Subject: Hexacopter for our hire fleet

Hello,

We hire out flying equipment to survey, patrol and film crews. We need a battery-powered six-rotor platform, about 100 a year. Customers pack it badly, land it hard and fly in drizzle, so it has to put up with that.

Opposite rotor axes must be 1,680 mm apart, because our landing pads and crew training are laid out for that size. It should weigh 12 kg ready to fly and carry 3 kg for 40 minutes. With that payload on board, full thrust should be at least twice the weight. Our fleet runs at 44.4 V nominal, and this one should too.

The payload is our own camera gimbal. It is held by four M4 screws on a 100 mm square and hangs up to 200 mm below that face. It plugs into an eight-pole GX16 socket and needs 12 V at up to 3 A, a CAN pair, a shutter line and a video return.

It travels in vans. Packed, no single piece may exceed 1.2 m wide, 1.05 m long and 0.75 m high. One person without tools must be able to change the batteries in the field, and to swap a damaged rotor with its drive in two minutes. If someone puts a rotor of the wrong hand in a place, that must be plain before take-off.

A level landing at 1.5 m/s with the payload on must leave nothing bent. It works from 0 to 40 °C, in rain and dust to IP54.

Please tell us plainly where you can't meet a figure.

Regards,
Fleet manager

The designer's answer:

## Loads that follow from the brief

Adding up the pieces gives about 14.0 kg without payload (estimate, to be weighed), so I size everything for 17.0 kg, or 167 N.

- Hover: 167/6 = 27.8 N a rotor.
- Full thrust: 65 N a rotor, so 390/167 = 2.3 times the weight.
- Landing: ½ × 17.0 × 1.5² = 19 J, plus the weight's work as the legs sink.

## Rotors and energy

Neighbouring rotors on this wheelbase stand 840 mm apart. At 15 kg the ideal hover power of six 737 mm discs is 712 W. With 57% of battery power reaching the air, that is 1,250 W. At 17.0 kg it is 1,250 × (17.0/15)^1.5 = 1,510 W.

| Choice | Options | Result |
|---|---|---|
| Propeller | 26 inch | 12% more hover power |
| | **29 inch** | 103 mm between tips |
| | 32 inch | 27 mm between tips, too little for hired machines |
| Two 6S packs in series, a fifth kept in reserve | 16 Ah | 27 min |
| | **25 Ah** | 35 min |
| | 30 Ah | 39 min, and 1 kg heavier still |
| Structure | load-bearing carbon shell | lighter, but we do not laminate, and a cracked shell grounds the aircraft |
| | **tube frame under a fairing** | heavier, but the shell carries no flight load |
| Packing | folding arms | leads flex at every fold, and a damaged arm stays attached |
| | **arms that pull off** | the whole drive is swapped |

The motors drive the propellers directly:

| Each rotor | Needed | Available |
|---|---|---|
| Hover torque | 0.96 N m | 1.4 N m continuous (15 A × 0.095) |
| Full torque | 2.3 N m at 3,100 rpm | 2.3 N m peak |
| Speed | 3,100 rpm | 4,440 rpm unloaded |
| Bearing thrust | 65 N, all on the lower bearing | 6802, static rating about 1 kN |

Full torque has no margin, so it is for gusts only.

## A frame that ignores the shell

Six 40 × 0.8 mm aluminium tubes run into one milled spider. At its mouth, 80 mm from the centre, full thrust gives 65 × 760 = 49 N m. The tube's section modulus is 947 mm³, so the stress is 52 MPa. The tube lets the motor rise 7 mm. A 30 mm tube with the same wall would allow 18 mm.

A keel tube hangs under the spider in milled saddles and carries the landing gear, deck and rear of the battery tray.

The fairing is 1.5 mm nylon, which swells with damp. It therefore floats: its sleeves stand 1.5 mm clear of the tubes and end in sliding rubber cuffs, and its belly has slots with 3 mm of travel each way lengthwise.

## An arm that comes off by hand

A spigot on the body enters a socket on the arm by 42 mm, and a captive M45 × 1.5 collar draws them together in five turns. The power and signal plug sits inside. Hand-tight at 5 N m, the collar pulls with about 5/(0.2 × 0.045) = 556 N, which keeps the arm home. The bending, 65 × 0.366 = 24 N m at full thrust, goes mostly through the spigot. An O-ring brakes the collar.

The key is on top for anticlockwise rotors and below for clockwise ones. A wrong arm only goes on upside down.

A propeller on a motor of the other hand would tip the aircraft over at take-off. Anticlockwise propellers are therefore screwed to their motors on a 20 mm circle and clockwise ones on a 16 mm circle, so that the screws of a wrong one miss the threads by 2 mm. The cap has both circles.

## Touchdown and payload

Rigid struts would stop the aircraft in a few millimetres. Two bent 14 × 3 mm tubes are spring and leg in one. By bending they give about 0.133 mm/N at each foot, so the feet sink 42 mm at 313 N. The lever to the belly clamp is 328 mm and the section modulus 241 mm³, which makes 426 MPa. Drawn 7075-T6 tube is guaranteed to about 455. A 2 mm wall would save 0.2 kg but see 469 MPa, and 6061-T6 would stay bent.

The aircraft then feels 1,252/167 = 7.5 g. I allow 15 g at the payload for bounce. Its 10 × 0.8 mm rails reach about 420 MPa and the carrier sheet 300 MPa, so these are 7075-T6 too. The payload plate stands above the carrier on rubber mounts, which are in compression. Four posts reach past the carrier to the gimbal.

## Pieces and how they are made

| Pieces | Material | Process | What it asks of the shape |
|---|---|---|---|
| Spider, saddles, belly clamps | 6061-T6 | milled | tube seats bored 40.3 for drawn tube and glue |
| Arm tubes, stubs, keel, skids | 6061-T6 | sawn; the 40 mm ones drilled | one jig per tube type |
| Spigots, sockets, collars | 6061-T6 | turned | play left for anodising |
| Arches | 7075-T6 | tube bending while soft, then hardening to T6 | radii of 100 mm and more |
| Payload rails, carrier | 7075-T6 | sawn; laser-cut | plain tube and flat sheet |
| Battery tray | 5052-H32 | laser-cut, bent | open corners |
| Motor, cooling and backing plates | 6061-T6 | laser-cut | flat |
| Body | PA6 | rotomoulded, routed | sleeves moulded shut, then cut open |
| Canopy | ABS | thermoformed | no undercut |
| Motor cups, 600 a year | PC-ABS | injection-moulded | 0.6° draft; tube seat bored afterwards |
| Cradles, canopy fittings, tees, hangers | PA12 | printed | metal inserts for screws |
| Deck, payload plate | phenolic laminate | routed | flat |

Metal bushes stand 0.1 mm proud in the motor cups, so the motor plate's screws clamp metal and the plastic cannot creep.

Motors, propellers, speed controllers, packs, connectors and avionics are bought.

## Leads, heat and water

Inside each arm's tube, a 14 AWG pair from a fused outlet and a signal pair from the flight controller run to a 40 A controller under the motor. The arm draws 20 A at the peak. Two 8 AWG pairs bring the packs to the distribution board.

The radio and 12 V regulator give off about 11 W. They sit on a plate over a 110 × 84 mm belly window. At 50 W/m²K in flight the plate rises 11/(0.00924 × 50) = 24 K. It will run hotter standing still: at about 10 W/m²K the rise is 11/(0.00924 × 10) = 119 K, which burns a hand. The flight controller therefore reads the regulator's temperature over a lead of its own and switches off the 12 V supply above 60 °C, but only while the rotors stand, since a 40 °C day brings the plate to 64 °C in flight. When the rotors start, the supply comes back.

The canopy closes on a hollow cord on a raised lip. The arm joints have O-rings, and the belly and cups drain.

## Building and servicing

The keel goes in through the hatch, then the landing gear is bolted up from below. The deck follows, and the spider passes the hatch on edge. Stub tubes are pushed in through the sleeves, bonded and pinned. Leads, board and flight controller come next, then the finished arms, tray, packs, canopy and propellers.

In the field, one knob frees the canopy. The front pack lifts straight out, and the rear one after sliding forward 60 mm.

## Against the brief

| Target | Verdict |
|---|---|
| 1,680 mm wheelbase | met, 2 × 840 |
| 12 kg ready to fly | missed, about 14.0 kg: the price of aluminium and nylon |
| 40 min with 3 kg | missed, 35 min with a fifth in reserve; 12 kg would give 44.4 × 25 × 0.8/1,250 = 0.71 h, or 43 min. Question to the fleet manager: will 14.0 kg and 35 min do, or shall we price a bought carbon frame and shell? |
| Thrust twice the weight | met, 2.3 |
| 44.4 V | met, 2 × 22.2 |
| Gimbal screws and 200 mm of room | met, four M4 posts on a 100 mm square and 293 mm to the ground, and about 220 mm in a hard landing, when the legs sink 42 mm and the mount about 27 mm |
| 12 V, 3 A and signals | met in flight; 5 A supply, radio and camera take 0.6 A. Missed on the ground, where the flight controller cuts it, and the radio with it, when the plate is hot. The fleet manager must say whether that will do; otherwise the cooling surface must grow about sixfold, to 11/(10 × 20) = 0.055 m², to stay at 60 °C on a 40 °C day |
| Packed size | met; the body is the largest piece at 1,032 × 911 × 657 mm |
| Batteries and rotor changed by hand, rotor in two minutes | to be tested; no tools needed |
| Wrong rotor shows | met for a swapped arm, which hangs upside down, and for a swapped propeller, which can't be screwed on; missed for a whole motor of the wrong hand, which still fits an arm, and for a speed controller set to turn the wrong way. The workshop therefore runs each arm after a change of either: a wrong one blows upward. To close the gap, motors, their plates and speed controllers need a different screw pattern for each hand, and the controllers a locked direction; neither is in the model yet |
| Landing at 1.5 m/s | to be tested: by calculation the metal stays elastic at its guaranteed yield, with 455/426 = 1.07 in the arches; the printed fittings are unproven, and their stress at 313 N a foot must be worked out before the drop test |
| 0 to 40 °C, IP54 | to be tested; the motors are open and rely on varnished windings |
| 100 a year | not costed |

Other weak spots:

- The arches have only 7% in hand at the guaranteed yield, and the payload rails 8%, which a drop test must confirm. A landing on one foot can bend the arches. Whether bolted-on spares are enough for hired machines is still to be asked.
- A bent stub tube is a workshop job, because it is bonded.
- The arms' first resonance is estimated at 16 to 20 Hz, which the rotors pass through as they spin up. Their idle speed has to be set above 20 × 60 = 1,200 rpm before release.

design.py (build123d, millimetres) builds the pieces and their assembly, and ends with product, the parts list, where each made piece names the folder of its shop programs. Its other words: bodies: what moves as one, the first standing still; joins: how the copies of a body hold; joints: a tree, each at 0 in the pose drawn; holds_by: the pair that keeps a setting, or hand, or load; couples: gears, screws, belts and cables; cables: drawn only; order: each copy with the way it comes from, and how far; show: about six seconds of the product at work; comes_out: pulls right out; carries: the load of its use; yearly: how many are made in a year; spec: the ratings, loads, sizes and flows of such a product; drives: what moves each axis; tools: tool points with their payload; balances: it walks, flies, swims or balances. Part 1 of 3:

FILE: design.py
import functools
import math

from build123d import *


# Layout. The nose points to -y; heights count from the plane of the arms, radii from the middle.
ROTOR_R = 840
ARM_Z = 410  # above the floor
ARM_ANGLES = (240, 180, 120, 60, 0, 300)  # rotors 1 to 6, clockwise from the nose; the odd ones turn anticlockwise
BLADE_ANGLES = (-31, 52, 37, -36, 92, 32)
BOND = 0.1  # glue line
LEAD_IN = 0.5
M3_CLEAR, M4_CLEAR = 3.4, 4.5
CLINCH_HOLE, INSERT_D, INSERT_L = 4.2, 4, 4
SHEET_T, TRAY_T, BACKING_T = 2.28, 0.91, 0.61  # stock aluminium sheet
LAMINATE_T, FRAME_T = 2, 3  # stock laminate plate

# Body
WALL = 1.5
NOSE, TAIL = -454, 400
HULL = ((-380, 70, 62, 33), (-230, 107, 82, 80), (0, 108, 87, 133), (220, 93, 84, 123), (340, 78, 60, 98))  # y, half width, depth, height
FULL_BELOW, FULL_ABOVE = 2.8, 2.1
BELLY = -73.5  # flat keel
FLOOR = BELLY + WALL
CHEEK_X, CHEEK_Y, CHEEK_LONG, CHEEK_HIGH, CHEEK_CROWN = 147, -20, 172, 44, 500
CHEEK_EDGE, CHEEK_BLEND, STUB_BLEND, SIDE_BLEND = 7, 6, 7, 3
STUB_R, SLEEVE_L, SLEEVE_SPARE = 23, 27, 5  # the sleeves are moulded shut and cut open, and stand clear of their tubes
CUFF_L, CUFF_SKIRT, CUFF_BORE, CUFF_LIP = 3, 8, 41, 39.4  # a rubber cuff ends each sleeve and slides on the tube as the nylon swells
FRONT_STUB = ((130, 45, 38, 57), (180, 42, 35, 52), (235, 37, 31, 46), (290, 31, 27, 37), (335, 26, 24.5, 28), (370, STUB_R, STUB_R, STUB_R))  # radius, half width, depth, height
REAR_STUB = ((110, 50, 44, 49), (180, 48, 43, 46), (240, 43, 40, 39), (280, 37, 36, 31), (310, 29, 29, 26), (340, 24.5, 24.5, 24), (370, STUB_R, STUB_R, STUB_R))
SIDE_STUB = ((135, 46, 31, 31), (155, 37, 29, 29), (175, 29.5, 26, 26), (200, 25, 24, 24), (225, STUB_R, STUB_R, STUB_R))
STUBS = (FRONT_STUB, SIDE_STUB, REAR_STUB, REAR_STUB, SIDE_STUB, FRONT_STUB)
SEAM_Z, SEAM_TILT = 77, 4.5
SEAM = Pos(0, 0, SEAM_Z) * Rot(SEAM_TILT, 0, 0)
LIP_IN, RIM_Z, RIM_TILT = 5.1, 85, 5  # a rain lip rises under the canopy to the hatch's rim
RIM = Pos(0, 0, RIM_Z) * Rot(RIM_TILT, 0, 0)
HATCH = ((24, -262), (48, -232), (66, -180), (78, -90), (75, -10), (64, 95), (49, 190), (33, 238), (18, 260))
HATCH_CORNER, NOTCH_W, NOTCH_Y = 20, 26, -272  # the notch, inside the seal, takes the canopy's tongue
VENT_AT, VENT_HOLE = (-44, 50), 6
DRAINS, DRAIN_HOLE = ((0, -272), (0, 272)), 6
SWITCH_AT, SWITCH_D = (48, -178), 7
OUTLET_AT, OUTLET_D = (44, 56), 16  # payload socket
GROMMET_AT, GROMMET_HOLE, GROMMET_BORE = (48, -205), 8, 2
RECEIVER_AT, RECEIVER_SIZE, RECEIVER_HOLE = (-126, -40), (28, 28, 22), 6
ANTENNA_Y, ANTENNA_Z, ANTENNA_HOLE = 17, 58, 10
BOSS_X, BOSS_D, BOSS_WEB = -106, 16, 3
WHIP_X, WHIP_L, ELBOW_D = -139, 189, 18
SMA_D, SMA_PITCH, SMA_NUT_H = 6.35, 0.706, 2  # SMA, 1/4-36
JACK_L, JACK_SEAT = 10, 6  # the whip tightens on the jack's end face, so deep in its nut; the nut turns free of the elbow

# Canopy
CANOPY_WALL, SEAM_GAP = 1.1, 0.5
GASKET_D, GASKET_WALL, GASKET_Z, GASKET_PRESS = 6, 0.6, 4.5, 0.15  # a hollow cord on the lip's flank, squeezed by a third and drawn so
GASKET_GAP = LIP_IN - CANOPY_WALL
HOOK_REACH, HOOK_PLAY, HOOK_T, TONGUE_W, TONGUE_PAD = 11, 4, 6, 20, 26  # the tongue bears under the lip's nose, right below the gasket
BOW_Y, CANOPY_BOW, BOW_FOOT = (-75, 115), (8, 5.5), 3  # two bows stiffen the canopy, and their ends catch under the hatch's rim
CATCH_W, CATCH_T, CATCH_PLAY, BARB, BARB_LEAD = 12, 5.5, 0.6, 0.8, 5  # the catches are stiff, and the bow between them is their spring
KNOB_Y, KNOB_D, KNOB_H, KNOB_SHANK, KNOB_THREAD, KNOB_DISH, KNOB_HOLE = 292, 16, 7, 11.5, 5, (9, 3), 5.5
CLIP_AT, CLIP_GROOVE, CLIP_D, CLIP_T, KNOB_PLAIN = 2.4, (3.2, 0.7), 7, 0.6, 4  # DIN 6799, keeps the knob in the canopy
WASHER_D, WASHER_T, WASHER_SQUEEZE = 12, 1, 0.2
LAND_IN, BUSH_D, BUSH_L, BUSH_FLANGE, BUSH_FLANGE_T, BUSH_SCREW_X = 5.7, 8, 2.5, 20, 4.5, 7.3  # the bush is screwed under a flat land

# Arms and their couplings
TUBE_D, TUBE_WALL = 40, 0.8
TUBE_ID = TUBE_D - 2 * TUBE_WALL
COLLAR_R, COLLAR_D, COLLAR_L, COLLAR_LIP = 464, 49, 32, 3
COLLAR_BORE, COLLAR_EYE, COLLAR_LAND, COLLAR_THREAD_L, RELIEF_D, RING_RAMP, COLLAR_PLAY = 42.6, 39.3, 10.5, 10.5, 46, 3, 0.5
THREAD_D, THREAD_CORE, THREAD_PITCH, THREAD_L, THREAD_PLAY = 45, 43.4, 1.5, 7.5, 0.2  # M45 x 1.5, cut slack for the anodising
INNER_SCREW_R, OUTER_SCREW_R, CROSS_HOLE = 450, 531, 3.2
BAND_BORE, BAND_W = 32, 7  # a thick band takes the side screws, which stay out of the cable way
FLANGE_D, FLANGE_T, CORNER = 42.4, 7, 0.3
SHANK_D, SPIGOT_SHANK, SHANK_BORE, RECESS_D, RECESS_END = TUBE_ID - 3 * BOND, 28, 36, 35.5, 2.5
JOURNAL_D, JOURNAL_L, TRAP_D, TRAP_W = 39, COLLAR_LIP + COLLAR_PLAY, 37.3, 3  # the tube stops on the collar's journal, and a groove takes spare glue
JOINT_R = COLLAR_R + COLLAR_LIP + FLANGE_T
INNER_SCREW_AT, OUTER_SCREW_AT = INNER_SCREW_R - JOINT_R, OUTER_SCREW_R - JOINT_R
SOCKET_BORE, SOCKET_L, PILOT_D = 36, 61.5, 41.2
MOUTH_D, MOUTH_L, MOUTH_CONE = 37.2, 13, 3  # the seal passes the key slot untouched, and is squeezed in the cone
SOCKET_HEAD = COLLAR_R + COLLAR_L - JOINT_R
NOSE_PLAY, NOSE_L = 0.15, 42  # 0.1 of play is left after anodising
NOSE_D, HEEL_D, HEEL_L = SOCKET_BORE - NOSE_PLAY, MOUTH_D - NOSE_PLAY, MOUTH_L - 1
ORING_AT, ORING_BORE, ORING_CORD, GROOVE_D, GROOVE_W = 18, 33, 1.5, 33.6, 2
RING_AT, RING_BORE, RING_GROOVE_D = -3.5, 40, 40.2  # a second O-ring, ahead of the solid shoulder that the collar draws on, brakes it against vibration
KEY_AT, KEY_D, KEY_L, KEY_TOP, KEY_SLOT, KEY_SLOT_L = 9, 4, 5, 20.5, 4.2, 12  # the key is in its slot before thread and contacts meet
PLUG_D, PLUG_L, PIN_D, PIN_L, PIN_FUNNEL = 33, 16, 3.5, 8, 1
DOWEL_AT, DOWEL_D, DOWEL_L, DOWEL_TOP = NOSE_L - PLUG_L / 2, 2, 4, 17.7  # in line with the key; it clocks the plug
RECEPTACLE_AT, RECEPTACLE_SEAT, RECEPTACLE_T, RECEPTACLE_BORE = NOSE_L + LEAD_IN, OUTER_SCREW_AT - BAND_W / 2, 6, 26  # it stands on the band, and the side screws clock and lock it
CONTACTS = ((-4.5, -6), (4.5, -6), (0, 7))  # plus, minus and signal: across, and toward the key
WEEP_R, WEEP_D = 546, 2  # a drain under each arm
BUNG_D, BUNG_T, BUNG_HOLE = 39, 8, 8
ARM_PULL = 70

# Motor cups
CUP_R, CUP_CROWN, CUP_RIM, CUP_FLOOR, CUP_HEEL = 50.6, 200, 29, -39, 7
CUP_MOUTH, CUP_FLOOR_T, DRAFT = 94.8, 1.6, 0.6
CUP_NECK_R, CUP_NECK_D, CUP_SEAT_R, CUP_THROAT, CUP_BLEND = 757, 43.4, 787, TUBE_ID, 3
TUBE_SEAT, CORED_SEAT = TUBE_D + 3 * BOND, 39.4  # every seat is bored for drawn tube (EN 754-7) and its glue line; the cup's is first cored
CUP_SCREW_R, CUP_SCREW_HOLE, TAPPING_PILOT = 770, 3, 2.3  # a screw from below sets the motor upright and locks the cup
POST_R, POST_D, POST_BORE, RIB_T = 37, 10.2, 7.4, 1
LIMITER_D, LIMITER_L, POST_DROP, POST_WEB = 6, 5, 0.1, 4.8  # the plate is clamped to knurled metal bushes that stand proud of the posts at both ends
PLATE_SCREW_L = 10
DRAIN, DRAIN_PITCH = (36, 6), 16
PLATE_R, PLATE_HUB, PLATE_ARM, PLATE_EYE = 43, 48, 13, 22
ESC_SIZE, ESC_Z, ESC_EAR_Y, ESC_EAR_Z, ESC_EAR_T = (50, 28, 14), -35.5, 18.5, -28, 1.6
ESC_BOSS_D = 6
INLET_X, INLET_SIZE, INLET_PITCH = -18, (14, 15, 6.5), 3.6  # XT30 (2+2), the keyed plug of the arm's leads
MR30_AT, MR30_SIZE, MR30_PITCH = (18, -8), (14, 11.6, 5.3), 3.5  # MR30, the motor's keyed plug

# Motors: 8108 outrunners with 36 slots and 42 magnets; heights count from the mounting face
MOTOR_D, MOTOR_H, MOTOR_PCD, MOTOR_FOOT_D, MOTOR_FOOT_T = 87, 27, 36, 46, 6.5
SLOTS, MAGNETS, SPOKES = 36, 42, 5
STACK_D, STACK_BORE, YOKE_D, STACK_Z, STACK_H, TOOTH_W = 80.6, 60, 66, 10, 8, 2.4
COIL_R, COIL_L, COIL_W, COIL_END = 36.2, 5.4, 5, 3
BAND_T, BAND_Z, BAND_H, MAGNET_T, MAGNET_W = 1, 8, 14, 1.8, 5
SHAFT_D, SHAFT_BORE, BEARING_D, BEARING_W, BEARING_Z, HUB_D = 15, 10, 24, 5, (3, 16), 29  # 6802
PROP_SEAT, PROP_PILOT, RISER_D = 39, 10, 28
PROP_SCREWS = ((10, 4, 45), (8, 4, 0))  # radius, count and first angle, anticlockwise and clockwise: a propeller does not go on a motor of the other hand

# Propellers: 29 x 9.5 inch
PROP_HUB_D, PROP_HUB_T = 32, 7.6
BLADE = ((4, 15, 15, 0, 0, 7), (24, 15, 15, 0, 0, 7), (44, 15.5, 17, 0, 7, 7), (64, 18, 30, 0, 17, 6.5), (87, 21, 43, 0, 19, 6), (115, 22, 48, 0, 18, 5.5),
         (160, 22, 45, 0, 14, 4.6), (220, 20, 37, 0, 11, 3.7), (280, 17, 28, 0, 8, 2.9), (330, 14, 20, 0, 7, 2.3), (354, 12, 16, 0, 6, 1.9), (368.5, 3, 14, 0, 6, 1.2))  # radius, leading edge, trailing edge, rise, angle, thickness
CAP_D, CAP_T, CAP_EYE = 28, 1.52, 6

# Frame: the six stub tubes meet in a spider, and a keel tube under it carries the landing gear
SPIDER_H, SPIDER_CORE, SPIDER_REACH, SPIDER_SOCKET_D = 45, 46, 80, 43.4
SPIDER_SEAT, SPIDER_WAY, SPIDER_EYE = 36, 37, 64
SPIDER_BOLT_R, BOLT_SINK, BOLT_HEAD_D, TRAY_TAP = 47, 13, 8, 9
LOCK_R, LOCK_D, LOCK_L, STUB_PIN_L = 42, 4, 45, 4  # spring pins lock the tubes; an arm's passes its upper wall only, clear of the leads
SOLE_Z = FLOOR + BACKING_T
KEEL_Z = (SOLE_Z - SPIDER_H / 2) / 2
SADDLE_FOOT = KEEL_Z - SOLE_Z
SADDLE_T, SADDLE_D, SADDLE_HALF, SADDLE_TIP, SADDLE_ROOT, SADDLE_SOLE = 8, 46, 46, 9, 18, 10
SPACER_D, SPACER_L, BELLY_SLOT = 8, 3.5, (14, 10)  # the gear's bolts tighten on spacers in slots, and the shell slides between two plates
BACKING_SIZE, BELLY_SEAL_T = (20, 46), 3  # foam on the outer plate seals the slots, squeezed by a third
BACKING_Z = FLOOR - SPACER_L - BACKING_T
CRADLE_T, CRADLE_BORE, CRADLE_WALL, CRADLE_BAR = 8, TUBE_D + 4 * BOND, 2, (54, 8)

# Deck, tray and avionics
DECK = ((50, -242), (50, -184), (27, -176), (27, -86))
DECK_Z = KEEL_Z + SADDLE_FOOT
DECK_TOP = DECK_Z + LAMINATE_T
DECK_WINDOWS, DECK_WINDOW, DECK_SCREW_Y = ((0, -212), (0, -134)), (32, 28), -112
BOARD_SIZE, BOARD_T, BOARD_HOLES, BOARD_HOLE_D, BOARD_POST, STUD_L = (124, 84), 2, 45, 3.2, 30, 6
BOARD_Y = -212.5  # ahead of the packs and just under the hatch, where a hand reaches the plugs
BOARD_Z = DECK_TOP + BOARD_POST
BOARD_TOP = BOARD_Z + BOARD_T
XT60_X, XT60_Y, XT60_PITCH, XT60_HOLE, XT60_SIZE = 55, 28, 7.2, 4.5, (15.6, 8.2, 24)  # XT60, mated
XT30_AT, XT30_PITCH, XT30_HOLE, XT30_SIZE = ((-36, -35), (36, -35), (36, 35)), 5, 1.8, (10.2, 5.2, 16)  # XT30, mated
QS8_X, QS8_PITCH, QS8_HOLE, QS8_SIZE = 16, 14, 8.3, (28, 13, 38)  # QS8-S, mated
SENSE_AT = (0, 36)
TRAY_SIZE, TRAY_Y, TRAY_Z, TRAY_LIP, TRAY_BEND = (95, 422), 45, SPIDER_H / 2, 15, 1  # between its lips
TRAY_SIDE_L, TRAY_END_W, TRAY_POST_Y = 400, 60, 200
TRAY_WINDOW, TRAY_WINDOWS = (52, 58), (-175, -45, 45, 113)  # along the tray, from its middle
PAD_SIZE, PAD_X, BUFFER_SIZE, SIDE_BUFFERS = (12, 396, 4), 33, (TRAY_END_W, 12, 2), (-105, 0, 165)  # foam keeps the packs off the lips and the screws
PACK_SIZE, PACK_GAP, PACK_LEAD_Z = (91, 208, 64), 2, 70
PACK_Z = TRAY_Z + TRAY_T + PAD_SIZE[2]
STRAP_W, STRAP_T, STRAPS, STRAP_SLOT, STRAP_SLOT_Z, STRAP_TAIL = 20, 1.2, (-165, -45, 45, 120), (24, 3), 8, 22
CONTROLLER_SIZE, CONTROLLER_Y, DAMPER_SIZE, DAMPER_PITCH = (44, 80, 16), -128, (12, 12, 8), (30, 64)
REGULATOR_SIZE, REGULATOR_X = (20, 44, 10), 38
COOLER_SIZE, COOLER_Y, COOLER_LAND, TAPE_T = (130, 104), 124, 10, 1.5  # radio and 12 V regulator are screwed to a plate over a window in the belly
COOLER_TOP = FLOOR + TAPE_T + TRAY_T
RADIO_SIZE, RADIO_AT, RADIO_SCREWS = (44, 66, 16), (-43, COOLER_Y), 50
PAYLOAD_REGULATOR_AT, REGULATOR_SCREWS, UNIT_TAP = (38, COOLER_Y), 32, 6.5
GNSS_D, GNSS_H, GNSS_Y, GNSS_Z, GNSS_WALL, GNSS_FOOT = 40, 12, -385, -22, 1.2, 4  # the compass stands in the empty nose, far from packs and power leads

# Landing gear
ARCH_D, ARCH_WALL, ARCH_Y = 14, 3, 235
ARCH_TOP, KNEE_R, KNEE_ANGLE, KNEE_RUN, BOW_R, BOW_ANGLE = 112, 100, 26, 21, 342, 56
TEE_D, TEE_L, TEE_H, TEE_SEAT, PINCH_Y, PINCH_Z = 18, 30, 32, 8, 12, 26
SLIT, LUG_T = 1.2, 10
ROD_D, ROD_WALL, SKID_Y, RAIL_L = 10, 1, (-303, 283), 520
RAIL_WALL = 0.8
RAIL_X, RAIL_DROP, HANGER_W, HANGER_T, HANGER_EAR, HANGER_CAP_T, HANGER_CAP_EAR = 91, 24, 16, 10, (30, 7), 2, 3.5
TIP_D, TIP_BORE, TIP_L, TIP_END = 14, 9.7, 18, 2
CLAMP_SIZE, CLAMP_BOLT_Y, CLAMP_GAP = (12, 32, 10.5), 11, 0.5
CAMERA_X, CAMERA_SIZE = 110, (19, 24, 19)
PAYLOAD_Y, RAIL_CLAMP_PITCH, RAIL_CLAMP_W, RAIL_SCREW_IN = -83, 64, 12, 12
PAYLOAD_SIZE, PAYLOAD_HOLES, PAYLOAD_RIM, PAYLOAD_POST, CARRIER_BAR, ISOLATOR_D, ISOLATOR_H = 114, 100, 14, 25, 16, 12, 12

sin, cos = (lambda a: math.sin(math.radians(a))), (lambda a: math.cos(math.radians(a)))
ARCH_Z = BACKING_Z - CLAMP_SIZE[2] - CLAMP_GAP
LEG_ANGLE = KNEE_ANGLE + BOW_ANGLE
BOW_END_X = ARCH_TOP + KNEE_R * sin(KNEE_ANGLE) + KNEE_RUN * cos(KNEE_ANGLE) + BOW_R * (sin(LEG_ANGLE) - sin(KNEE_ANGLE))
BOW_DROP = KNEE_R * (1 - cos(KNEE_ANGLE)) + KNEE_RUN * sin(KNEE_ANGLE) + BOW_R * (cos(KNEE_ANGLE) - cos(LEG_ANGLE))
ANKLE = (ARM_Z + ARCH_Z - BOW_DROP - TEE_D / 2) / sin(LEG_ANGLE)
SKID_X, SKID_Z = BOW_END_X + ANKLE * cos(LEG_ANGLE), TEE_D / 2 - ARM_Z
RAIL_Z = ARCH_Z - RAIL_DROP
CARRIER_Z = RAIL_Z + LUG_T / 2
PAYLOAD_Z = CARRIER_Z + SHEET_T + ISOLATOR_H
UP = (Align.CENTER, Align.CENTER, Align.MIN)
DOWN = (Align.CENTER, Align.CENTER, Align.MAX)


def corners(x, y, middle=0):
    return [(i * x / 2, middle + j * y / 2) for j in (-1, 1) for i in (-1, 1)]


def circle_of(r, count=4, start=45):
    return [(r * cos(start + 360 * k / count), r * sin(start + 360 * k / count)) for k in range(count)]


def both_sides(half):
    return [*half, *((-x, y) for x, y in half[::-1])]


CLAMP_X, KEEL_BOLT_Y = SPIDER_BOLT_R * cos(30), SPIDER_BOLT_R * sin(30)
KEEL_BOLTS = corners(2 * CLAMP_X, 2 * KEEL_BOLT_Y)
KEEL_HALF = ARCH_Y + CLAMP_BOLT_Y + SADDLE_T / 2
HUNG_SADDLES = (-KEEL_BOLT_Y, KEEL_BOLT_Y)
GEAR_SADDLES = [end * ARCH_Y + side * CLAMP_BOLT_Y for end in (-1, 1) for side in (-1, 1)]
CRADLES = (BOARD_Y - BOARD_HOLES / 2, BOARD_Y + BOARD_HOLES / 2, DECK_SCREW_Y, TRAY_POST_Y)
CRADLE_HOLES = [(side * BOARD_HOLES / 2, y) for y in CRADLES for side in (-1, 1)]
DECK_POSTS, DECK_SCREWS, TRAY_POSTS = CRADLE_HOLES[:4], CRADLE_HOLES[4:6], CRADLE_HOLES[6:]
BOARD_POSTS = corners(BOARD_HOLES, BOARD_HOLES)
TRAY_TAPS = [(0, -SPIDER_BOLT_R), (0, SPIDER_BOLT_R)]
PACKS = [TRAY_Y + side * (PACK_SIZE[1] + PACK_GAP) / 2 for side in (-1, 1)]
BUFFERS = [*((0, end * TRAY_SIZE[1] / 2, 90 - 90 * end) for end in (-1, 1)), *((side * TRAY_SIZE[0] / 2, y, -90 * side) for side in (-1, 1) for y in SIDE_BUFFERS)]
CLAMPS = corners(2 * CLAMP_X, 2 * ARCH_Y)
CLAMP_BOLTS = [(x, y + side * CLAMP_BOLT_Y) for x, y in CLAMPS for side in (-1, 1)]
COOLER_SCREWS = [(x, y + side * pitch / 2) for (x, y), pitch in ((RADIO_AT, RADIO_SCREWS), (PAYLOAD_REGULATOR_AT, REGULATOR_SCREWS)) for side in (-1, 1)]
XT60_AT = [(math.copysign(XT60_X, cos(a)), XT60_Y * round(sin(a))) for a in ARM_ANGLES]


# Outer form

def oval(half, low, high, below=2.0, above=2.0, count=24):
    """Points round a section, from its keel. 2 is an ellipse, 3 is fuller."""
    points = []
    for k in range(count):
        across, up = sin(360 * k / count), -cos(360 * k / count)
        full, rise = (above, high) if up > 0 else (below, low)
        r = (abs(across) ** full + abs(up) ** full) ** (-1 / full)
        points.append((half * r * across, rise * r * up))
    return points


def ring(points):
    return Wire([Edge.make_spline(points, periodic=True, parameters=list(range(len(points) + 1)))])


def eased(rows, count):
    """Rows at even steps, on curves that pass through the given ones and never overshoot them."""
    rates = [[(v - u) / (b[0] - a[0]) for u, v in zip(a, b)] for a, b in zip(rows, rows[1:])]
    slopes = [rates[0], *([2 * p * q / (p + q) if p * q > 0 else 0 for p, q in zip(a, b)] for a, b in zip(rates, rates[1:])), rates[-1]]
    out = []
    for i in range(count):
        x = rows[0][0] + (rows[-1][0] - rows[0][0]) * i / (count - 1)
        k = max(n for n in range(len(rows) - 1) if rows[n][0] <= x)
        h = rows[k + 1][0] - rows[k][0]
        t = (x - rows[k][0]) / h
        out.append([(1 - t) ** 2 * ((1 + 2 * t) * a + t * h * p) + t * t * ((3 - 2 * t) * b + (t - 1) * h * q) for a, b, p, q in zip(rows[k], rows[k + 1], slopes[k], slopes[k + 1])])
    return out


def hull_row(y, inset=0.0):
    """Half width, depth and height of the teardrop at y: an ellipsoid, swelled to pass through the rows of HULL."""
    if inset:
        near = [[size - inset * cos(a) for size in hull_row(y + inset * sin(a))] for a in range(-88, 89, 2)]
        return [min(sizes) for sizes in zip(*near)]
    taper = lambda v: math.sqrt((v - NOSE) * (TAIL - v))
    weights = [math.prod((y - b[0]) / (a[0] - b[0]) for b in HULL if b is not a) * taper(y) / taper(a[0]) for a in HULL]
    return [sum(w * row[i] for w, row in zip(weights, HULL)) for i in (1, 2, 3)]


def hull_section(y, inset=0.0):
    return oval(*hull_row(y, inset), FULL_BELOW, FULL_ABOVE)


@functools.cache
def hull(inset=0.0):
    middle, long, count = (NOSE + TAIL) / 2, (TAIL - NOSE) / 2 - inset, 24
    stations = [middle - long * cos(180 * k / count) for k in range(1, count)]
    rings = [ring([(x, y, z) for x, z in hull_section(y, inset)]) for y in stations]
    return Solid.make_loft([Vertex(0, middle - long, 0), *rings, Vertex(0, middle + long, 0)])


@functools.cache
def stub(rows, inset=0.0):
    """A flared arm root along x, which ends in a round sleeve."""
    rows, rings = eased(rows, 14), []
    for k, row in enumerate(rows):
        a, b = rows[max(k - 1, 0)], rows[min(k + 1, len(rows) - 1)]
        sizes = [row[i] - inset * math.hypot(1, (b[i] - a[i]) / (b[0] - a[0])) for i in (1, 2, 3)]
        rings.append(ring([(row[0], y, z) for y, z in oval(*sizes, count=16)]))
    return Solid.make_loft(rings).fuse(Solid.extrude(Face(rings[-1]), (SLEEVE_L + SLEEVE_SPARE - inset, 0, 0)))


def cheeks(inset=0.0):
    """The lens-shaped spar box that crosses the body and stands out on both sides."""
    with BuildPart() as spar:
        with BuildSketch(Plane.YZ):
            with Locations((CHEEK_Y, 0)):
                Ellipse(CHEEK_LONG - inset, CHEEK_HIGH - inset)
        extrude(amount=CHEEK_X + CHEEK_EDGE, both=True)
        for side in (1, -1):
            with Locations((side * (CHEEK_X - CHEEK_CROWN), 0, 0)):
                Cylinder(CHEEK_CROWN - inset, 4 * CHEEK_LONG, rotation=(90, 0, 90), mode=Mode.INTERSECT)
        fillet([e for e in spar.edges() if abs(e.center().X) > CHEEK_X / 2], CHEEK_EDGE - inset)
    return spar.part


def lip(inset=0.0):
    with BuildPart() as rim:
        add(hull(inset + LIP_IN))
        split(bisect_by=Plane(SEAM).offset(-inset - 1))
        split(bisect_by=Plane(RIM).offset(-inset), keep=Keep.BOTTOM)
        split(bisect_by=Plane(LAND).offset(-inset), keep=Keep.BOTTOM)
    return rim.part


@functools.cache
def skin(inset=0.0):
    """The body's closed outer form or, one wall further in, its room."""
    limbs = [(cheeks(inset), CHEEK_BLEND)]
    for pair, blend in ((FRONT_STUB, STUB_BLEND), (REAR_STUB, STUB_BLEND), (SIDE_STUB, SIDE_BLEND)):
        limbs.append(([Rot(0, 0, angle) * stub(rows, inset) for angle, rows in zip(ARM_ANGLES, STUBS) if rows is pair], blend))
    with BuildPart() as form:
        add(hull(inset))
        for limb, blend in limbs:
            add(limb)
            fillet(form.edges(Select.NEW), blend + inset)
        split(bisect_by=Plane.XY.offset(BELLY + inset))
        split(bisect_by=Plane(SEAM).offset(-inset), keep=Keep.BOTTOM)
        add(lip(inset))
    return form.part


def hatch():
    with BuildSketch() as opening:
        Polygon(*both_sides(HATCH), align=None)
        fillet(opening.vertices(), HATCH_CORNER)
        with Locations((0, NOTCH_Y)):
            RectangleRounded(NOTCH_W, 2 * NOTCH_W, 4, align=(Align.CENTER, Align.MIN))
    return opening.sketch


def cooler_window():
    with BuildSketch() as window:
        RectangleRounded(*(size - 2 * COOLER_LAND for size in COOLER_SIZE), 8)
    return window.sketch


def belly_openings():
    window = cooler_window()
    with BuildSketch() as openings:
        with Locations((0, COOLER_Y)):
            add(window)
        with Locations(*CLAMP_BOLTS):
            SlotOverall(*BELLY_SLOT, rotation=90)
    return openings.sketch


def cheek_top(y):
    return CHEEK_HIGH * math.sqrt(1 - ((y - CHEEK_Y) / CHEEK_LONG) ** 2)


def on_slope(height, x, y):
    """The place on a ridge of that height, leaning with it."""
    return Pos(x, y, height(y)) * Rot(math.degrees(math.atan((height(y + 1) - height(y - 1)) / 2)), 0, 0)


KNOB = on_slope(lambda y: hull_row(y)[2], 0, KNOB_Y)
LAND = KNOB * Pos(0, 0, -LAND_IN)
BUSH_SCREWS = [LAND * Pos(side * BUSH_SCREW_X, 0, 0) for side in (-1, 1)]
RECEIVER = on_slope(cheek_top, *RECEIVER_AT)
ANTENNA = Pos(BOSS_X, ANTENNA_Y, ANTENNA_Z) * Rot(0, -90, 0)
CANOPY = SEAM * Pos(0, 0, SEAM_GAP)
SLEEVE_ENDS = [Rot(0, 0, angle) * Pos(rows[-1][0] + SLEEVE_L, 0, 0) * Rot(0, 90, 0) for angle, rows in zip(ARM_ANGLES, STUBS)]
BELLY_HOLES = [*((at, DRAIN_HOLE) for at in DRAINS), (VENT_AT, VENT_HOLE), (SWITCH_AT, SWITCH_D + 0.2), (OUTLET_AT, OUTLET_D + 0.5), (GROMMET_AT, GROMMET_HOLE)]
# Holes in the shell: the place (z points out of the body), the diameter, and how far each way it reaches
BODY_HOLES = [*((Pos(*at, BELLY) * Rot(180, 0, 0), d, 5) for at, d in BELLY_HOLES),
              (LAND, BUSH_D + 0.2, 4), *((place, M3_CLEAR, 4) for place in BUSH_SCREWS), (RECEIVER, RECEIVER_HOLE, 6), (ANTENNA * Pos(0, 0, -8), ANTENNA_HOLE, 8)]


# Body and canopy

def make_body():
    outside, room, opening, below = skin(), skin(WALL), hatch(), belly_openings()
    with BuildPart() as body:
        add(outside)
        add(room, mode=Mode.SUBTRACT)
        with BuildSketch(Plane.XY.offset(SEAM_Z / 2)):
            add(opening)
        extrude(amount=2 * SEAM_Z, mode=Mode.SUBTRACT)
        with BuildSketch(Plane.XY.offset(BELLY)):
            add(below)
        extrude(amount=2 * WALL, both=True, mode=Mode.SUBTRACT)
        with Locations(*SLEEVE_ENDS):
            Box(3 * STUB_R, 3 * STUB_R, 2 * SLEEVE_SPARE, align=UP, mode=Mode.SUBTRACT)
        add([place * Solid.make_cylinder(d / 2, 2 * reach, Plane.XY.offset(-reach)) for place, d, reach in BODY_HOLES], mode=Mode.SUBTRACT)
    return body.part


def dome(inset=0.0, below=0.0):
    """What the hull has above the canopy's rim, in the canopy's own frame."""
    with BuildPart() as top:
        add(CANOPY.inverse() * hull(inset))
        split(bisect_by=Plane.XY.offset(-below))
    return top.part


def make_canopy():
    outside, room = dome(), dome(CANOPY_WALL, 1)
    with BuildPart() as canopy:
        add(outside)
        add(room, mode=Mode.SUBTRACT)
        with Locations(CANOPY.inverse() * KNOB):
            Cylinder(KNOB_HOLE / 2, 6 * CANOPY_WALL, mode=Mode.SUBTRACT)
    return canopy.part


def make_gasket():
    """A closed ring that lies flattened between the lip's flank and the canopy, in the seam's frame."""
    middle, count = SEAM.inverse() * hull(LIP_IN - GASKET_GAP / 2), 24
    line, flank = section(middle, Plane.XY.offset(GASKET_Z)).face().outer_wire(), middle.faces().sort_by(SortBy.AREA)[-1]
    box, high, wide = line.bounding_box(), GASKET_GAP + 2 * GASKET_PRESS, GASKET_GAP + math.pi * (GASKET_D - GASKET_GAP) / 2
    planes = []
    for k in range(count + 1):
        spot = line.distance_to_with_closest_points((box.max.X * sin(180 * k / count), box.center().Y + box.size.Y / 2 * cos(180 * k / count), GASKET_Z))[1]
        normal = flank.normal_at(spot)
        if k % count == 0:
            spot.X = normal.X = 0
        planes.append(Plane(spot, x_dir=normal, z_dir=normal.cross(Axis.Z.direction)))
    with BuildPart() as gasket:
        for inset, mode in ((0, Mode.ADD), (GASKET_WALL, Mode.SUBTRACT)):
            for plane in planes:
                with BuildSketch(plane):
                    SlotOverall(wide - 2 * inset, high - 2 * inset, rotation=90)
            loft(mode=mode)
        mirror(about=Plane.YZ)
    return gasket.part


TONGUE = RIM * Pos(0, NOTCH_Y / cos(RIM_TILT), 0)


def make_tongue():
    """Its toe follows the slope of the lip's nose, so that the gasket's squeeze stays as the shell swells."""
    low, high = -WALL - HOOK_T - 2, 4 * HOOK_T
    with BuildPart() as toe:
        with BuildSketch(Plane.YZ):
            Polygon((-HOOK_REACH, 0), (-HOOK_REACH, low + 1), (1 - HOOK_REACH, low), (HOOK_PLAY + HOOK_T, low), (HOOK_PLAY + HOOK_T, 0), align=None)
        extrude(amount=TONGUE_W / 2, both=True)
        add(TONGUE.inverse() * hull(LIP_IN + WALL + BOND / 2), mode=Mode.INTERSECT)
    with BuildPart() as tongue:
        with BuildSketch(Plane.YZ):
            Polygon((HOOK_PLAY, low), (HOOK_PLAY + HOOK_T, low), (HOOK_PLAY + 2 * HOOK_T, 3), (TONGUE_PAD, 7), (TONGUE_PAD, high), (HOOK_PLAY, high), align=None)
        extrude(amount=TONGUE_W / 2, both=True)
        add(TONGUE.inverse() * hull(CANOPY_WALL + BOND), mode=Mode.INTERSECT)
        add(toe.part)
    return tongue.part


BOWS = [RIM * Pos(0, y / cos(RIM_TILT), 0) for y in BOW_Y]


def canopy_bow(place):
    """A rib across the canopy. The gasket presses the 45 degree backs of its two barbs against the hatch's rim, and undoing the knob draws them off."""
    (wide, deep), y = CANOPY_BOW, place.position.Y + WALL * sin(RIM_TILT)
    (x0, y0), (x1, y1) = next(pair for pair in zip(HATCH, HATCH[1:]) if pair[1][1] > y)
    taper = (x1 - x0) / (y1 - y0)
    rim = x0 + taper * (y - y0)
    back, inside, tip = rim - CATCH_PLAY, rim - CATCH_PLAY - CATCH_T, -WALL - BARB - BARB_LEAD
    with BuildPart() as bow:
        with Locations((0, 0, BOW_FOOT)):
            Box(2 * inside + CATCH_T, wide, RIM_Z, align=UP)
        add(place.inverse() * hull(CANOPY_WALL + deep), mode=Mode.SUBTRACT)
        for side in (-1, 1):
            with BuildSketch(Plane.XZ):
                Polygon(*((side * x, z) for x, z in ((inside, RIM_Z / 3), (inside, tip), (back - 1.5, tip), (rim + BARB, -WALL - BARB - 0.5), (rim + BARB, -WALL - BARB), (back, CATCH_PLAY - WALL), (back, RIM_Z / 3))[::side]), align=None)
            extrude(amount=CATCH_W / 2 * math.hypot(1, taper), dir=(side * taper, 1, 0), both=True)
        add(place.inverse() * hull(CANOPY_WALL + BOND), mode=Mode.INTERSECT)
    return bow.part


def make_front_canopy_bow():
    return canopy_bow(BOWS[0])


def make_rear_canopy_bow():
    return canopy_bow(BOWS[1])


def turned(*outline):
    """The half section of a round piece, from its (diameter, z) corners."""
    with BuildSketch(Plane.XZ) as half:
        Polygon(*((d / 2, z) for d, z in outline), align=None)
    return half.sketch


def make_canopy_knob():
    (dish_d, dish_h), (groove_d, groove_w) = KNOB_DISH, CLIP_GROOVE
    with BuildPart() as knob:
        revolve(turned((0, -KNOB_SHANK), (KNOB_THREAD - 1.2, -KNOB_SHANK), (KNOB_THREAD, 0.6 - KNOB_SHANK), (KNOB_THREAD, -CLIP_AT - groove_w),
                       (groove_d, -CLIP_AT - groove_w), (groove_d, -CLIP_AT), (KNOB_THREAD, -CLIP_AT), (KNOB_THREAD, 0),
                       (KNOB_D - 1, 0), (KNOB_D, LEAD_IN), (KNOB_D, KNOB_H - 2), (KNOB_D - 4, KNOB_H), (dish_d, KNOB_H), (dish_d, KNOB_H - dish_h), (0, KNOB_H - dish_h)), Axis.Z)
    return knob.part


def make_latch_bush():
    with BuildPart() as bush:
        revolve(turned((KNOB_THREAD, -BUSH_FLANGE_T), (BUSH_FLANGE, -BUSH_FLANGE_T), (BUSH_FLANGE, 0), (BUSH_D, 0), (BUSH_D, BUSH_L - LEAD_IN), (BUSH_D - 2 * LEAD_IN, BUSH_L), (KNOB_THREAD, BUSH_L)), Axis.Z)
        with GridLocations(2 * BUSH_SCREW_X, 0, 2, 1):
            Cylinder(1.5, BUSH_FLANGE_T, align=DOWN, mode=Mode.SUBTRACT)
    return bush.part


def make_antenna_boss():
    with BuildPart() as boss:
        Cylinder(BOSS_D / 2, BOSS_D, align=DOWN)
        fillet(boss.edges().sort_by(Axis.Z)[-1], 2)
        add(ANTENNA.inverse() * hull(-BOND), mode=Mode.SUBTRACT)
        with Locations((0, 0, -BOSS_WEB)):
            Cylinder(ANTENNA_HOLE / 2, BOSS_D, align=DOWN, mode=Mode.SUBTRACT)
        Cylinder(SMA_D / 2 + BOND, BOSS_D, mode=Mode.SUBTRACT)
    return boss.part


def make_sleeve_cuff():
    skirt = 2 * (STUB_R - WALL - BOND)
    with BuildPart() as cuff:
        revolve(turned((CUFF_BORE, -CUFF_SKIRT), (skirt - 2 * CORNER, -CUFF_SKIRT), (skirt, 1 - CUFF_SKIRT), (skirt, 0), (2 * STUB_R, 0), (2 * STUB_R, 1),
                       (CUFF_BORE, CUFF_L), (CUFF_LIP, CUFF_L), (CUFF_LIP, CUFF_L - 1), (CUFF_BORE, 0)), Axis.Z)
    return cuff.part


# Arms

def tube(d, wall, length, holes=()):
    """Each hole pierces one wall: its diameter, its place along the tube, and its angle from x."""
    with BuildPart() as pipe:
        with BuildSketch():
            Circle(d / 2)
            Circle(d / 2 - wall, mode=Mode.SUBTRACT)
        extrude(amount=length)
        for size, z, angle in holes:
            with Locations(Pos(0, 0, z) * Rot(0, 0, angle)):
                Cylinder(size / 2, d, rotation=(0, 90, 0), align=UP, mode=Mode.SUBTRACT)
    return pipe.part


def through(d, z, angle):
    return [(d, z, angle), (d, z, angle + 180)]


# Each tube: its length, and the holes that one jig drills in it. An arm's x points down
ARM_TUBE_R = JOINT_R + SOCKET_HEAD
STUB_TUBE = (COLLAR_R - COLLAR_PLAY - SPIDER_SEAT, [(LOCK_D + BOND, LOCK_R - SPIDER_SEAT, 180), *through(CROSS_HOLE, INNER_SCREW_R - SPIDER_SEAT, 90)])
ARM_TUBE = (CUP_SEAT_R - ARM_TUBE_R, [*through(CROSS_HOLE, OUTER_SCREW_R - ARM_TUBE_R, 90), (WEEP_D, WEEP_R - ARM_TUBE_R, 0), (TAPPING_PILOT, CUP_SCREW_R - ARM_TUBE_R, 0)])
KEEL_TUBE = (2 * KEEL_HALF, [hole for y in (*HUNG_SADDLES, *GEAR_SADDLES) for hole in through(LOCK_D + BOND, KEEL_HALF + y, 0)])


def make_long_stub_tube():
    return tube(TUBE_D, TUBE_WALL, *STUB_TUBE)


def make_arm_tube():
    return tube(TUBE_D, TUBE_WALL, *ARM_TUBE)


def make_arm_bung():
    return tube(BUNG_D, (BUNG_D - BUNG_HOLE) / 2, BUNG_T)


def make_spigot():
    back, stop, seat = -FLANGE_T - SPIGOT_SHANK, -FLANGE_T - JOURNAL_L, NOSE_L - PLUG_L
    with BuildPart() as spigot:
        revolve(turned((SHANK_BORE, back), (SHANK_D - 2 * LEAD_IN, back), (SHANK_D, back + LEAD_IN), (SHANK_D, stop), (JOURNAL_D, stop), (JOURNAL_D, -FLANGE_T),
                       (FLANGE_D - 2 * CORNER, -FLANGE_T), (FLANGE_D, CORNER - FLANGE_T), (FLANGE_D, 0), (HEEL_D, 0), (HEEL_D, HEEL_L), (NOSE_D, HEEL_L + 2), (NOSE_D, NOSE_L - 2), (NOSE_D - 1.4, NOSE_L),
                       (PLUG_D + 2 * CORNER, NOSE_L), (PLUG_D, NOSE_L - CORNER), (PLUG_D, seat), (BAND_BORE, seat), (BAND_BORE, -RECESS_END), (RECESS_D, -RECESS_END),
                       (RECESS_D, INNER_SCREW_AT + BAND_W / 2), (BAND_BORE, INNER_SCREW_AT + BAND_W / 2), (BAND_BORE, INNER_SCREW_AT - BAND_W / 2), (SHANK_BORE, INNER_SCREW_AT - BAND_W / 2)), Axis.Z)
        for root, z, wide in ((TRAP_D, stop - TRAP_W, TRAP_W), (RING_GROOVE_D, RING_AT, GROOVE_W), (GROOVE_D, ORING_AT, GROOVE_W)):
            with BuildSketch(Plane.XY.offset(z)):
                Circle(FLANGE_D)
                Circle(root / 2, mode=Mode.SUBTRACT)
            extrude(amount=wide, mode=Mode.SUBTRACT)
        with Locations((0, 0, INNER_SCREW_AT)):
            Cylinder(1.5, 2 * TUBE_D, rotation=(90, 0, 0), mode=Mode.SUBTRACT)
        for d, z in ((KEY_D, KEY_AT), (DOWEL_D + BOND, DOWEL_AT)):
            with Locations((0, 0, z)):
                Cylinder(d / 2, TUBE_D, rotation=(0, -90, 0), align=UP, mode=Mode.SUBTRACT)
    return spigot.part


def make_socket():
    start = SOCKET_HEAD - THREAD_L
    with BuildPart() as socket:
        revolve(turned((MOUTH_D + 2 * LEAD_IN, 0), (PILOT_D - 2 * CORNER, 0), (PILOT_D, CORNER), (PILOT_D, start), (THREAD_D - 2, start), (THREAD_D, start + 1), (THREAD_D, SOCKET_HEAD - 1),
                       (THREAD_D - 2, SOCKET_HEAD), (SHANK_D, SOCKET_HEAD), (SHANK_D, SOCKET_L - LEAD_IN), (SHANK_D - 2 * LEAD_IN, SOCKET_L),
                       (BAND_BORE + 2 * LEAD_IN, SOCKET_L), (BAND_BORE, SOCKET_L - LEAD_IN), (BAND_BORE, RECEPTACLE_SEAT), (SOCKET_BORE, RECEPTACLE_SEAT),
                       (SOCKET_BORE, MOUTH_L + MOUTH_CONE), (MOUTH_D, MOUTH_L), (MOUTH_D, 1)), Axis.Z)
        with Locations((0, 0, OUTER_SCREW_AT)):
            Cylinder(1.5, 2 * TUBE_D, rotation=(90, 0, 0), mode=Mode.SUBTRACT)
        with BuildSketch(Plane.YZ):
            SlotOverall(2 * KEY_SLOT_L, KEY_SLOT, rotation=90)
        extrude(amount=-TUBE_D, mode=Mode.SUBTRACT)
    return socket.part


def make_collar():
    start = COLLAR_L - COLLAR_THREAD_L
    with BuildPart() as collar:
        revolve(turned((COLLAR_EYE, 0), (COLLAR_D - 3, 0), (COLLAR_D, 1.5), (COLLAR_D, COLLAR_L - 1), (COLLAR_D - 2, COLLAR_L), (THREAD_D, COLLAR_L), (THREAD_D, start),
                       (RELIEF_D, start), (RELIEF_D, COLLAR_LAND + RING_RAMP), (COLLAR_BORE, COLLAR_LAND), (COLLAR_BORE, COLLAR_LIP),
                       (COLLAR_EYE + 2 * CORNER, COLLAR_LIP), (COLLAR_EYE, COLLAR_LIP - CORNER)), Axis.Z)
    return collar.part


def drafted(d, length, sign=1):
    """A round plug that hangs from z = 0, and widens by the draft (or narrows) on its way down."""
    return Solid.make_cone(d / 2 + sign * length * sin(DRAFT), d / 2, length, Plane.XY.offset(-length))


def barrel():
    with BuildPart() as form:
        with BuildSketch(Plane.XZ) as half:
            with Locations(Pos(CUP_R - CUP_CROWN, 0) * Rot(0, 0, 180)):
                Circle(CUP_CROWN)
            with Locations((0, CUP_FLOOR)):
                Rectangle(2 * CUP_R, CUP_RIM - CUP_FLOOR, align=(Align.MIN, Align.MIN), mode=Mode.INTERSECT)
            fillet(half.vertices().group_by(Axis.Y)[0].sort_by(Axis.X)[-1], CUP_HEEL)
        revolve(axis=Axis.Z)
    return form.part


def cup_room():
    with BuildPart() as room:
        add(Pos(0, 0, CUP_RIM) * drafted(CUP_MOUTH, CUP_RIM - CUP_FLOOR - CUP_FLOOR_T, -1))
        fillet(room.edges().sort_by(Axis.Z)[0], CUP_HEEL)
    return room.part


NECK = Pos(CUP_NECK_R - ROTOR_R, 0, 0) * Rot(0, 90, 0)
CUP_SCREW = Pos(CUP_SCREW_R - ROTOR_R, 0, -CUP_NECK_D / 2) * Rot(180, 0, 0)


def neck_bore():
    """The tube's seat as it is cored, with its lead-in, and the throat for the cables."""
    deep = CUP_SEAT_R - CUP_NECK_R
    with BuildPart() as bore:
        revolve(turned((0, 0), (TUBE_SEAT + 2 * LEAD_IN, 0), (CORED_SEAT + 2 * deep * sin(DRAFT), 2 * LEAD_IN), (CORED_SEAT, deep), (CUP_THROAT, deep), (CUP_THROAT - 1, deep + CUP_R / 3), (0, deep + CUP_R / 3)), Axis.Z)
    return NECK * bore.part


def post_bores():
    return [Pos(x, y, -POST_DROP - POST_WEB) * drafted(POST_BORE, -CUP_FLOOR - POST_WEB) for x, y in circle_of(POST_R)]


def cup_moulding():
    outside, room, bore = Rot(0, 0, 20) * barrel(), Rot(0, 0, 20) * cup_room(), neck_bore()
    neck, floor = CUP_NECK_R - ROTOR_R, CUP_FLOOR + CUP_FLOOR_T
    with BuildPart() as ribs:  # they tie the posts to the wall, and their tops centre the motor plate
        with BuildSketch(Plane.XY.offset(SHEET_T)):
            with PolarLocations(POST_R, 4, 45):
                Rectangle(CUP_R - POST_R, RIB_T, align=(Align.MIN, Align.CENTER))
        extrude(amount=floor - SHEET_T, taper=-DRAFT)
        with Locations((0, 0, -POST_DROP)):
            Cylinder(PLATE_R + 2 * BOND, 2 * SHEET_T, align=UP, mode=Mode.SUBTRACT)
        add(room, mode=Mode.INTERSECT)
    with BuildPart() as cup:
        add(outside)
        with Locations((neck, 0, 0)):
            Cylinder(CUP_NECK_D / 2, -neck, rotation=(0, 90, 0), align=UP)
        fillet(cup.edges(Select.NEW), CUP_BLEND)
        add([room, bore], mode=Mode.SUBTRACT)
        add(ribs.part)
        with Locations(*((x, y, -POST_DROP) for x, y in circle_of(POST_R))):
            add(drafted(POST_D, -CUP_FLOOR - CUP_FLOOR_T / 2))
            Cylinder(LIMITER_D / 2, POST_WEB, align=DOWN, mode=Mode.SUBTRACT)
        add(post_bores(), mode=Mode.SUBTRACT)
        with Locations((0, ESC_EAR_Y, ESC_EAR_Z), (0, -ESC_EAR_Y, ESC_EAR_Z)):
            add(drafted(ESC_BOSS_D, ESC_EAR_Z - floor))
            Cylinder(TAPPING_PILOT / 2, ESC_EAR_Z - floor, align=DOWN, mode=Mode.SUBTRACT)
        with BuildSketch(Plane.XY.offset(CUP_FLOOR)):
            with GridLocations(0, DRAIN_PITCH, 1, 2):
                SlotOverall(*DRAIN)
        extrude(amount=CUP_FLOOR_T, mode=Mode.SUBTRACT)
    return cup.part


def make_motor_cup():
    moulding = cup_moulding()
    with BuildPart() as cup:
        add(moulding)
        with Locations(NECK):
            Cylinder(TUBE_SEAT / 2, CUP_SEAT_R - CUP_NECK_R, align=UP, mode=Mode.SUBTRACT)
        with Locations(CUP_SCREW):
            Cylinder(CUP_SCREW_HOLE / 2, CUP_NECK_D / 2, mode=Mode.SUBTRACT)
    return cup.part


def make_motor_plate():
    with BuildPart() as plate:
        with BuildSketch() as cross:
            Circle(PLATE_HUB / 2)
            SlotOverall(2 * PLATE_R, PLATE_ARM, rotation=45)
            SlotOverall(2 * PLATE_R, PLATE_ARM, rotation=-45)
            fillet([v for v in cross.vertices() if abs(math.hypot(v.X, v.Y) - PLATE_HUB / 2) < 0.1 and abs(v.Y) > 1], 5)
            Circle(PLATE_EYE / 2, mode=Mode.SUBTRACT)
            with PolarLocations(MOTOR_PCD / 2, 4, 45):
                Circle(M4_CLEAR / 2, mode=Mode.SUBTRACT)
            with PolarLocations(POST_R, 4, 45):
                Circle(CLINCH_HOLE / 2, mode=Mode.SUBTRACT)
        extrude(amount=SHEET_T)
    return plate.part

def make_propeller_cap():
    with BuildPart() as cap:
        with BuildSketch():
            Circle(CAP_D / 2)
            Circle(CAP_EYE / 2, mode=Mode.SUBTRACT)
            for screws in PROP_SCREWS:  # one cap suits both hands
                with PolarLocations(*screws):
                    Circle(M3_CLEAR / 2, mode=Mode.SUBTRACT)
        extrude(amount=CAP_T)
    return cap.part


# Frame

def make_spider():
    core = hexagon(2 * SPIDER_CORE)
    bore = revolve(turned((0, SPIDER_SEAT - SPIDER_WAY / 2), (SPIDER_WAY, SPIDER_SEAT - SPIDER_WAY / 2), (SPIDER_WAY, SPIDER_SEAT), (TUBE_SEAT, SPIDER_SEAT),
                          (TUBE_SEAT, SPIDER_REACH - LEAD_IN), (TUBE_SEAT + 2 * LEAD_IN, SPIDER_REACH), (0, SPIDER_REACH)), Axis.Z)
    with BuildPart() as spider:
        extrude(Rot(0, 0, 30) * core, SPIDER_H / 2, both=True)
        with PolarLocations(SPIDER_CORE, 6):
            Cylinder(SPIDER_SOCKET_D / 2, SPIDER_REACH - SPIDER_CORE, rotation=(0, 90, 0), align=UP)
        Cylinder(SPIDER_EYE / 2, SPIDER_H, mode=Mode.SUBTRACT)  # the arms' leads come in from below
        for angle in ARM_ANGLES:
            add(Rot(0, 0, angle) * Rot(0, 90, 0) * bore, mode=Mode.SUBTRACT)
        with PolarLocations(LOCK_R, 6):
            Cylinder(LOCK_D / 2, SPIDER_H, align=UP, mode=Mode.SUBTRACT)
        with Locations(*((x, y, SPIDER_H / 2) for x, y in KEEL_BOLTS)):
            CounterBoreHole(M4_CLEAR / 2, BOLT_HEAD_D / 2, BOLT_SINK)
        with Locations(*((x, y, SPIDER_H / 2) for x, y in TRAY_TAPS)):
            Cylinder(1.5, TRAY_TAP, align=DOWN, mode=Mode.SUBTRACT)
            Cylinder(1.25, TRAY_TAP + 3, align=DOWN, mode=Mode.SUBTRACT)
    return spider.part


def make_keel():
    return tube(TUBE_D, TUBE_WALL, *KEEL_TUBE)


def saddle_outline():
    sole, rise = SADDLE_HALF - SADDLE_SOLE, SADDLE_FOOT - SADDLE_D / 2 - 0.5
    with BuildSketch() as side:
        Polygon(*both_sides(((sole - 3 * rise, rise - SADDLE_FOOT), (sole, -SADDLE_FOOT), (SADDLE_HALF, -SADDLE_FOOT), (SADDLE_HALF, SADDLE_TIP - SADDLE_FOOT), (SADDLE_ROOT, SADDLE_ROOT - SADDLE_FOOT))), align=None)
        Circle(SADDLE_D / 2)
        fillet([v for v in side.vertices() if 0 < abs(v.X) < sole - 1 and v.Y < -1], 5)
        fillet([v for v in side.vertices() if abs(v.X) > sole + 1], 1)
    return side.sketch


def make_keel_saddle():
    """Its z runs along the keel, and its soles face -y. Two hang under the spider, and two stand over each arch."""
    outline = saddle_outline()
    with BuildPart() as saddle:
        extrude(outline, SADDLE_T / 2, both=True)
        with Locations((0, 0, SADDLE_T / 2)):
            CounterSinkHole(TUBE_SEAT / 2, TUBE_SEAT / 2 + LEAD_IN, counter_sink_angle=90)
        Cylinder(LOCK_D / 2, SADDLE_D + 2, rotation=(0, 90, 0), mode=Mode.SUBTRACT)
        with GridLocations(2 * CLAMP_X, 0, 2, 1):
            Cylinder(2, 2 * SADDLE_FOOT, rotation=(90, 0, 0), mode=Mode.SUBTRACT)
    return saddle.part


def make_cradle():
    wide, high = CRADLE_BAR
    with BuildPart() as cradle:
        with BuildSketch(Plane.XZ) as side:
            Circle(CRADLE_BORE / 2 + CRADLE_WALL)
            with Locations((0, SADDLE_FOOT)):
                Rectangle(wide, high, align=(Align.CENTER, Align.MAX))
            fillet([v for v in side.vertices() if 1 < abs(v.X) < wide / 2 - 1 and v.Y > 1], 2)
            Circle(CRADLE_BORE / 2, mode=Mode.SUBTRACT)
        extrude(amount=CRADLE_T / 2, both=True)
        with Locations((-BOARD_HOLES / 2, 0, SADDLE_FOOT), (BOARD_HOLES / 2, 0, SADDLE_FOOT)):
            CounterBoreHole(M3_CLEAR / 2, INSERT_D / 2, INSERT_L, depth=high)
    return cradle.part


def backing(thickness, hole):
    with BuildPart() as pad:
        with BuildSketch():
            RectangleRounded(*BACKING_SIZE, 5)
            with GridLocations(0, 2 * CLAMP_BOLT_Y, 1, 2):
                Circle(hole / 2, mode=Mode.SUBTRACT)
        extrude(amount=thickness)
    return pad.part


def make_backing_plate():
    return backing(BACKING_T, M4_CLEAR)


def make_belly_seal():
    return backing(BELLY_SEAL_T, SPACER_D)


# Deck and tray

def make_centre_deck():
    with BuildPart() as deck:
        with BuildSketch() as plan:
            Polygon(*both_sides(DECK), align=None)
            fillet(plan.vertices(), 5)
            with Locations(*DECK_WINDOWS):
                RectangleRounded(*DECK_WINDOW, 6, mode=Mode.SUBTRACT)
            with Locations(*DECK_POSTS, *DECK_SCREWS):
                Circle(M3_CLEAR / 2, mode=Mode.SUBTRACT)
        extrude(amount=LAMINATE_T)
    return deck.part


def tray_openings():
    with BuildSketch() as floor:
        with Locations(*((0, y) for y in TRAY_WINDOWS)):
            RectangleRounded(*TRAY_WINDOW, 8)
        with Locations(*((x, y - TRAY_Y) for x, y in TRAY_TAPS + TRAY_POSTS)):
            Circle(M3_CLEAR / 2)
    return floor.sketch


def make_battery_tray():
    """Its side lips guide the packs and hold the straps, and its end lips stop the packs."""
    openings = tray_openings()
    with BuildPart() as tray:
        for plane, inside, long in ((Plane.XZ, TRAY_SIZE[0], TRAY_SIDE_L), (Plane.YZ, TRAY_SIZE[1], TRAY_END_W)):
            with BuildSketch(plane):
                with Locations((0, TRAY_LIP)):
                    RectangleRounded(inside + 2 * TRAY_T, 2 * TRAY_LIP, TRAY_BEND + TRAY_T)
                    RectangleRounded(inside, 2 * (TRAY_LIP - TRAY_T), TRAY_BEND, mode=Mode.SUBTRACT)
                    Rectangle(2 * inside, TRAY_LIP, align=(Align.CENTER, Align.MIN), mode=Mode.SUBTRACT)
            extrude(amount=long / 2, both=True)
        extrude(openings, TRAY_T, mode=Mode.SUBTRACT)
        with BuildSketch(Plane.YZ):
            with Locations(*((y, STRAP_SLOT_Z) for y in STRAPS)):
                SlotOverall(*STRAP_SLOT)
        extrude(amount=TRAY_SIZE[0], both=True, mode=Mode.SUBTRACT)
    return tray.part


def block(size, corner):
    with BuildPart() as box:
        with BuildSketch():
            RectangleRounded(size[0], size[1], corner)
        extrude(amount=size[2])
    return box.part


def make_tray_pad():
    return block(PAD_SIZE, 3)


def make_tray_buffer():
    return block(BUFFER_SIZE, 3)


def make_damper():
    return block(DAMPER_SIZE, 2)


def make_distribution_board():
    with BuildPart() as board:
        with BuildSketch():
            RectangleRounded(*BOARD_SIZE, 3)
            with Locations(*BOARD_POSTS):
                Circle(BOARD_HOLE_D / 2, mode=Mode.SUBTRACT)
            with Locations(*XT60_AT):
                with GridLocations(0, XT60_PITCH, 1, 2):
                    Circle(XT60_HOLE / 2, mode=Mode.SUBTRACT)
            with Locations(*XT30_AT):
                with GridLocations(XT30_PITCH, 0, 2, 1):
                    Circle(XT30_HOLE / 2, mode=Mode.SUBTRACT)
            with Locations((-QS8_X, 0), (QS8_X, 0)):
                with GridLocations(QS8_PITCH, 0, 2, 1):
                    Circle(QS8_HOLE / 2, mode=Mode.SUBTRACT)
        extrude(amount=BOARD_T)
    return board.part


def make_cooling_plate():
    with BuildPart() as plate:
        with BuildSketch():
            RectangleRounded(*COOLER_SIZE, COOLER_LAND)
            with Locations(*((x, y - COOLER_Y) for x, y in COOLER_SCREWS)):
                Circle(M3_CLEAR / 2, mode=Mode.SUBTRACT)
        extrude(amount=TRAY_T)
    return plate.part


def make_cooler_tape():
    """Foam with adhesive on both faces; it seals the window, and shears as the shell swells."""
    window = cooler_window()
    with BuildPart() as tape:
        with BuildSketch():
            RectangleRounded(*COOLER_SIZE, COOLER_LAND)
            add(window, mode=Mode.SUBTRACT)
        extrude(amount=TAPE_T)
    return tape.part


GNSS = Pos(0, GNSS_Y, GNSS_Z)


def make_gnss_bracket():
    """A hollow pedestal with a level top; its foot fits the floor of the nose."""
    r, tall = GNSS_D / 2 - 3, -BELLY
    with BuildPart() as room:
        with Locations((0, 0, -GNSS_WALL)):
            Cylinder(r - GNSS_WALL, tall, align=DOWN)
        add(GNSS.inverse() * hull(WALL + BOND + GNSS_WALL), mode=Mode.INTERSECT)
    with BuildPart() as bracket:
        Cylinder(r, tall, align=DOWN)
        add(GNSS.inverse() * hull(WALL + BOND), mode=Mode.INTERSECT)
        add(room.part, mode=Mode.SUBTRACT)
        Cylinder(r - GNSS_FOOT, tall, align=DOWN, mode=Mode.SUBTRACT)
    return bracket.part


# Landing gear and payload mount

def make_arch():
    with BuildPart() as arch:
        with BuildLine(Plane.XZ) as path:
            for side in (1, -1):
                knee = JernArc((side * ARCH_TOP, 0), (side, 0), KNEE_R, -side * KNEE_ANGLE)
                run = Line(knee @ 1, knee @ 1 + (knee % 1) * KNEE_RUN)
                bow = JernArc(run @ 1, run % 1, BOW_R, -side * BOW_ANGLE)
                Line(bow @ 1, bow @ 1 + (bow % 1) * (ANKLE - TEE_SEAT))
            Line((-ARCH_TOP, 0), (ARCH_TOP, 0))
        spine = path.wire()
        with BuildSketch(Plane(spine @ 0, z_dir=spine % 0)):
            Circle(ARCH_D / 2)
            Circle(ARCH_D / 2 - ARCH_WALL, mode=Mode.SUBTRACT)
        sweep(path=spine)
    return arch.part


def make_belly_clamp():
    """Half of a clamp, lying on its side: z runs along the arch, y away from the split."""
    wide, long, high = CLAMP_SIZE
    with BuildPart() as clamp:
        with BuildSketch() as side:
            with Locations((0, CLAMP_GAP)):
                Rectangle(long, high, align=(Align.CENTER, Align.MIN))
            fillet(side.vertices(), 1)
            Circle(ARCH_D / 2, mode=Mode.SUBTRACT)
        extrude(amount=wide / 2, both=True)
        with Locations((-CLAMP_BOLT_Y, 0, 0), (CLAMP_BOLT_Y, 0, 0)):
            Cylinder(M4_CLEAR / 2, 4 * high, rotation=(90, 0, 0), mode=Mode.SUBTRACT)
    return clamp.part


def make_skid():
    return tube(ROD_D, ROD_WALL, SKID_Y[1] - SKID_Y[0])


def make_payload_rail():
    return tube(ROD_D, RAIL_WALL, RAIL_L)
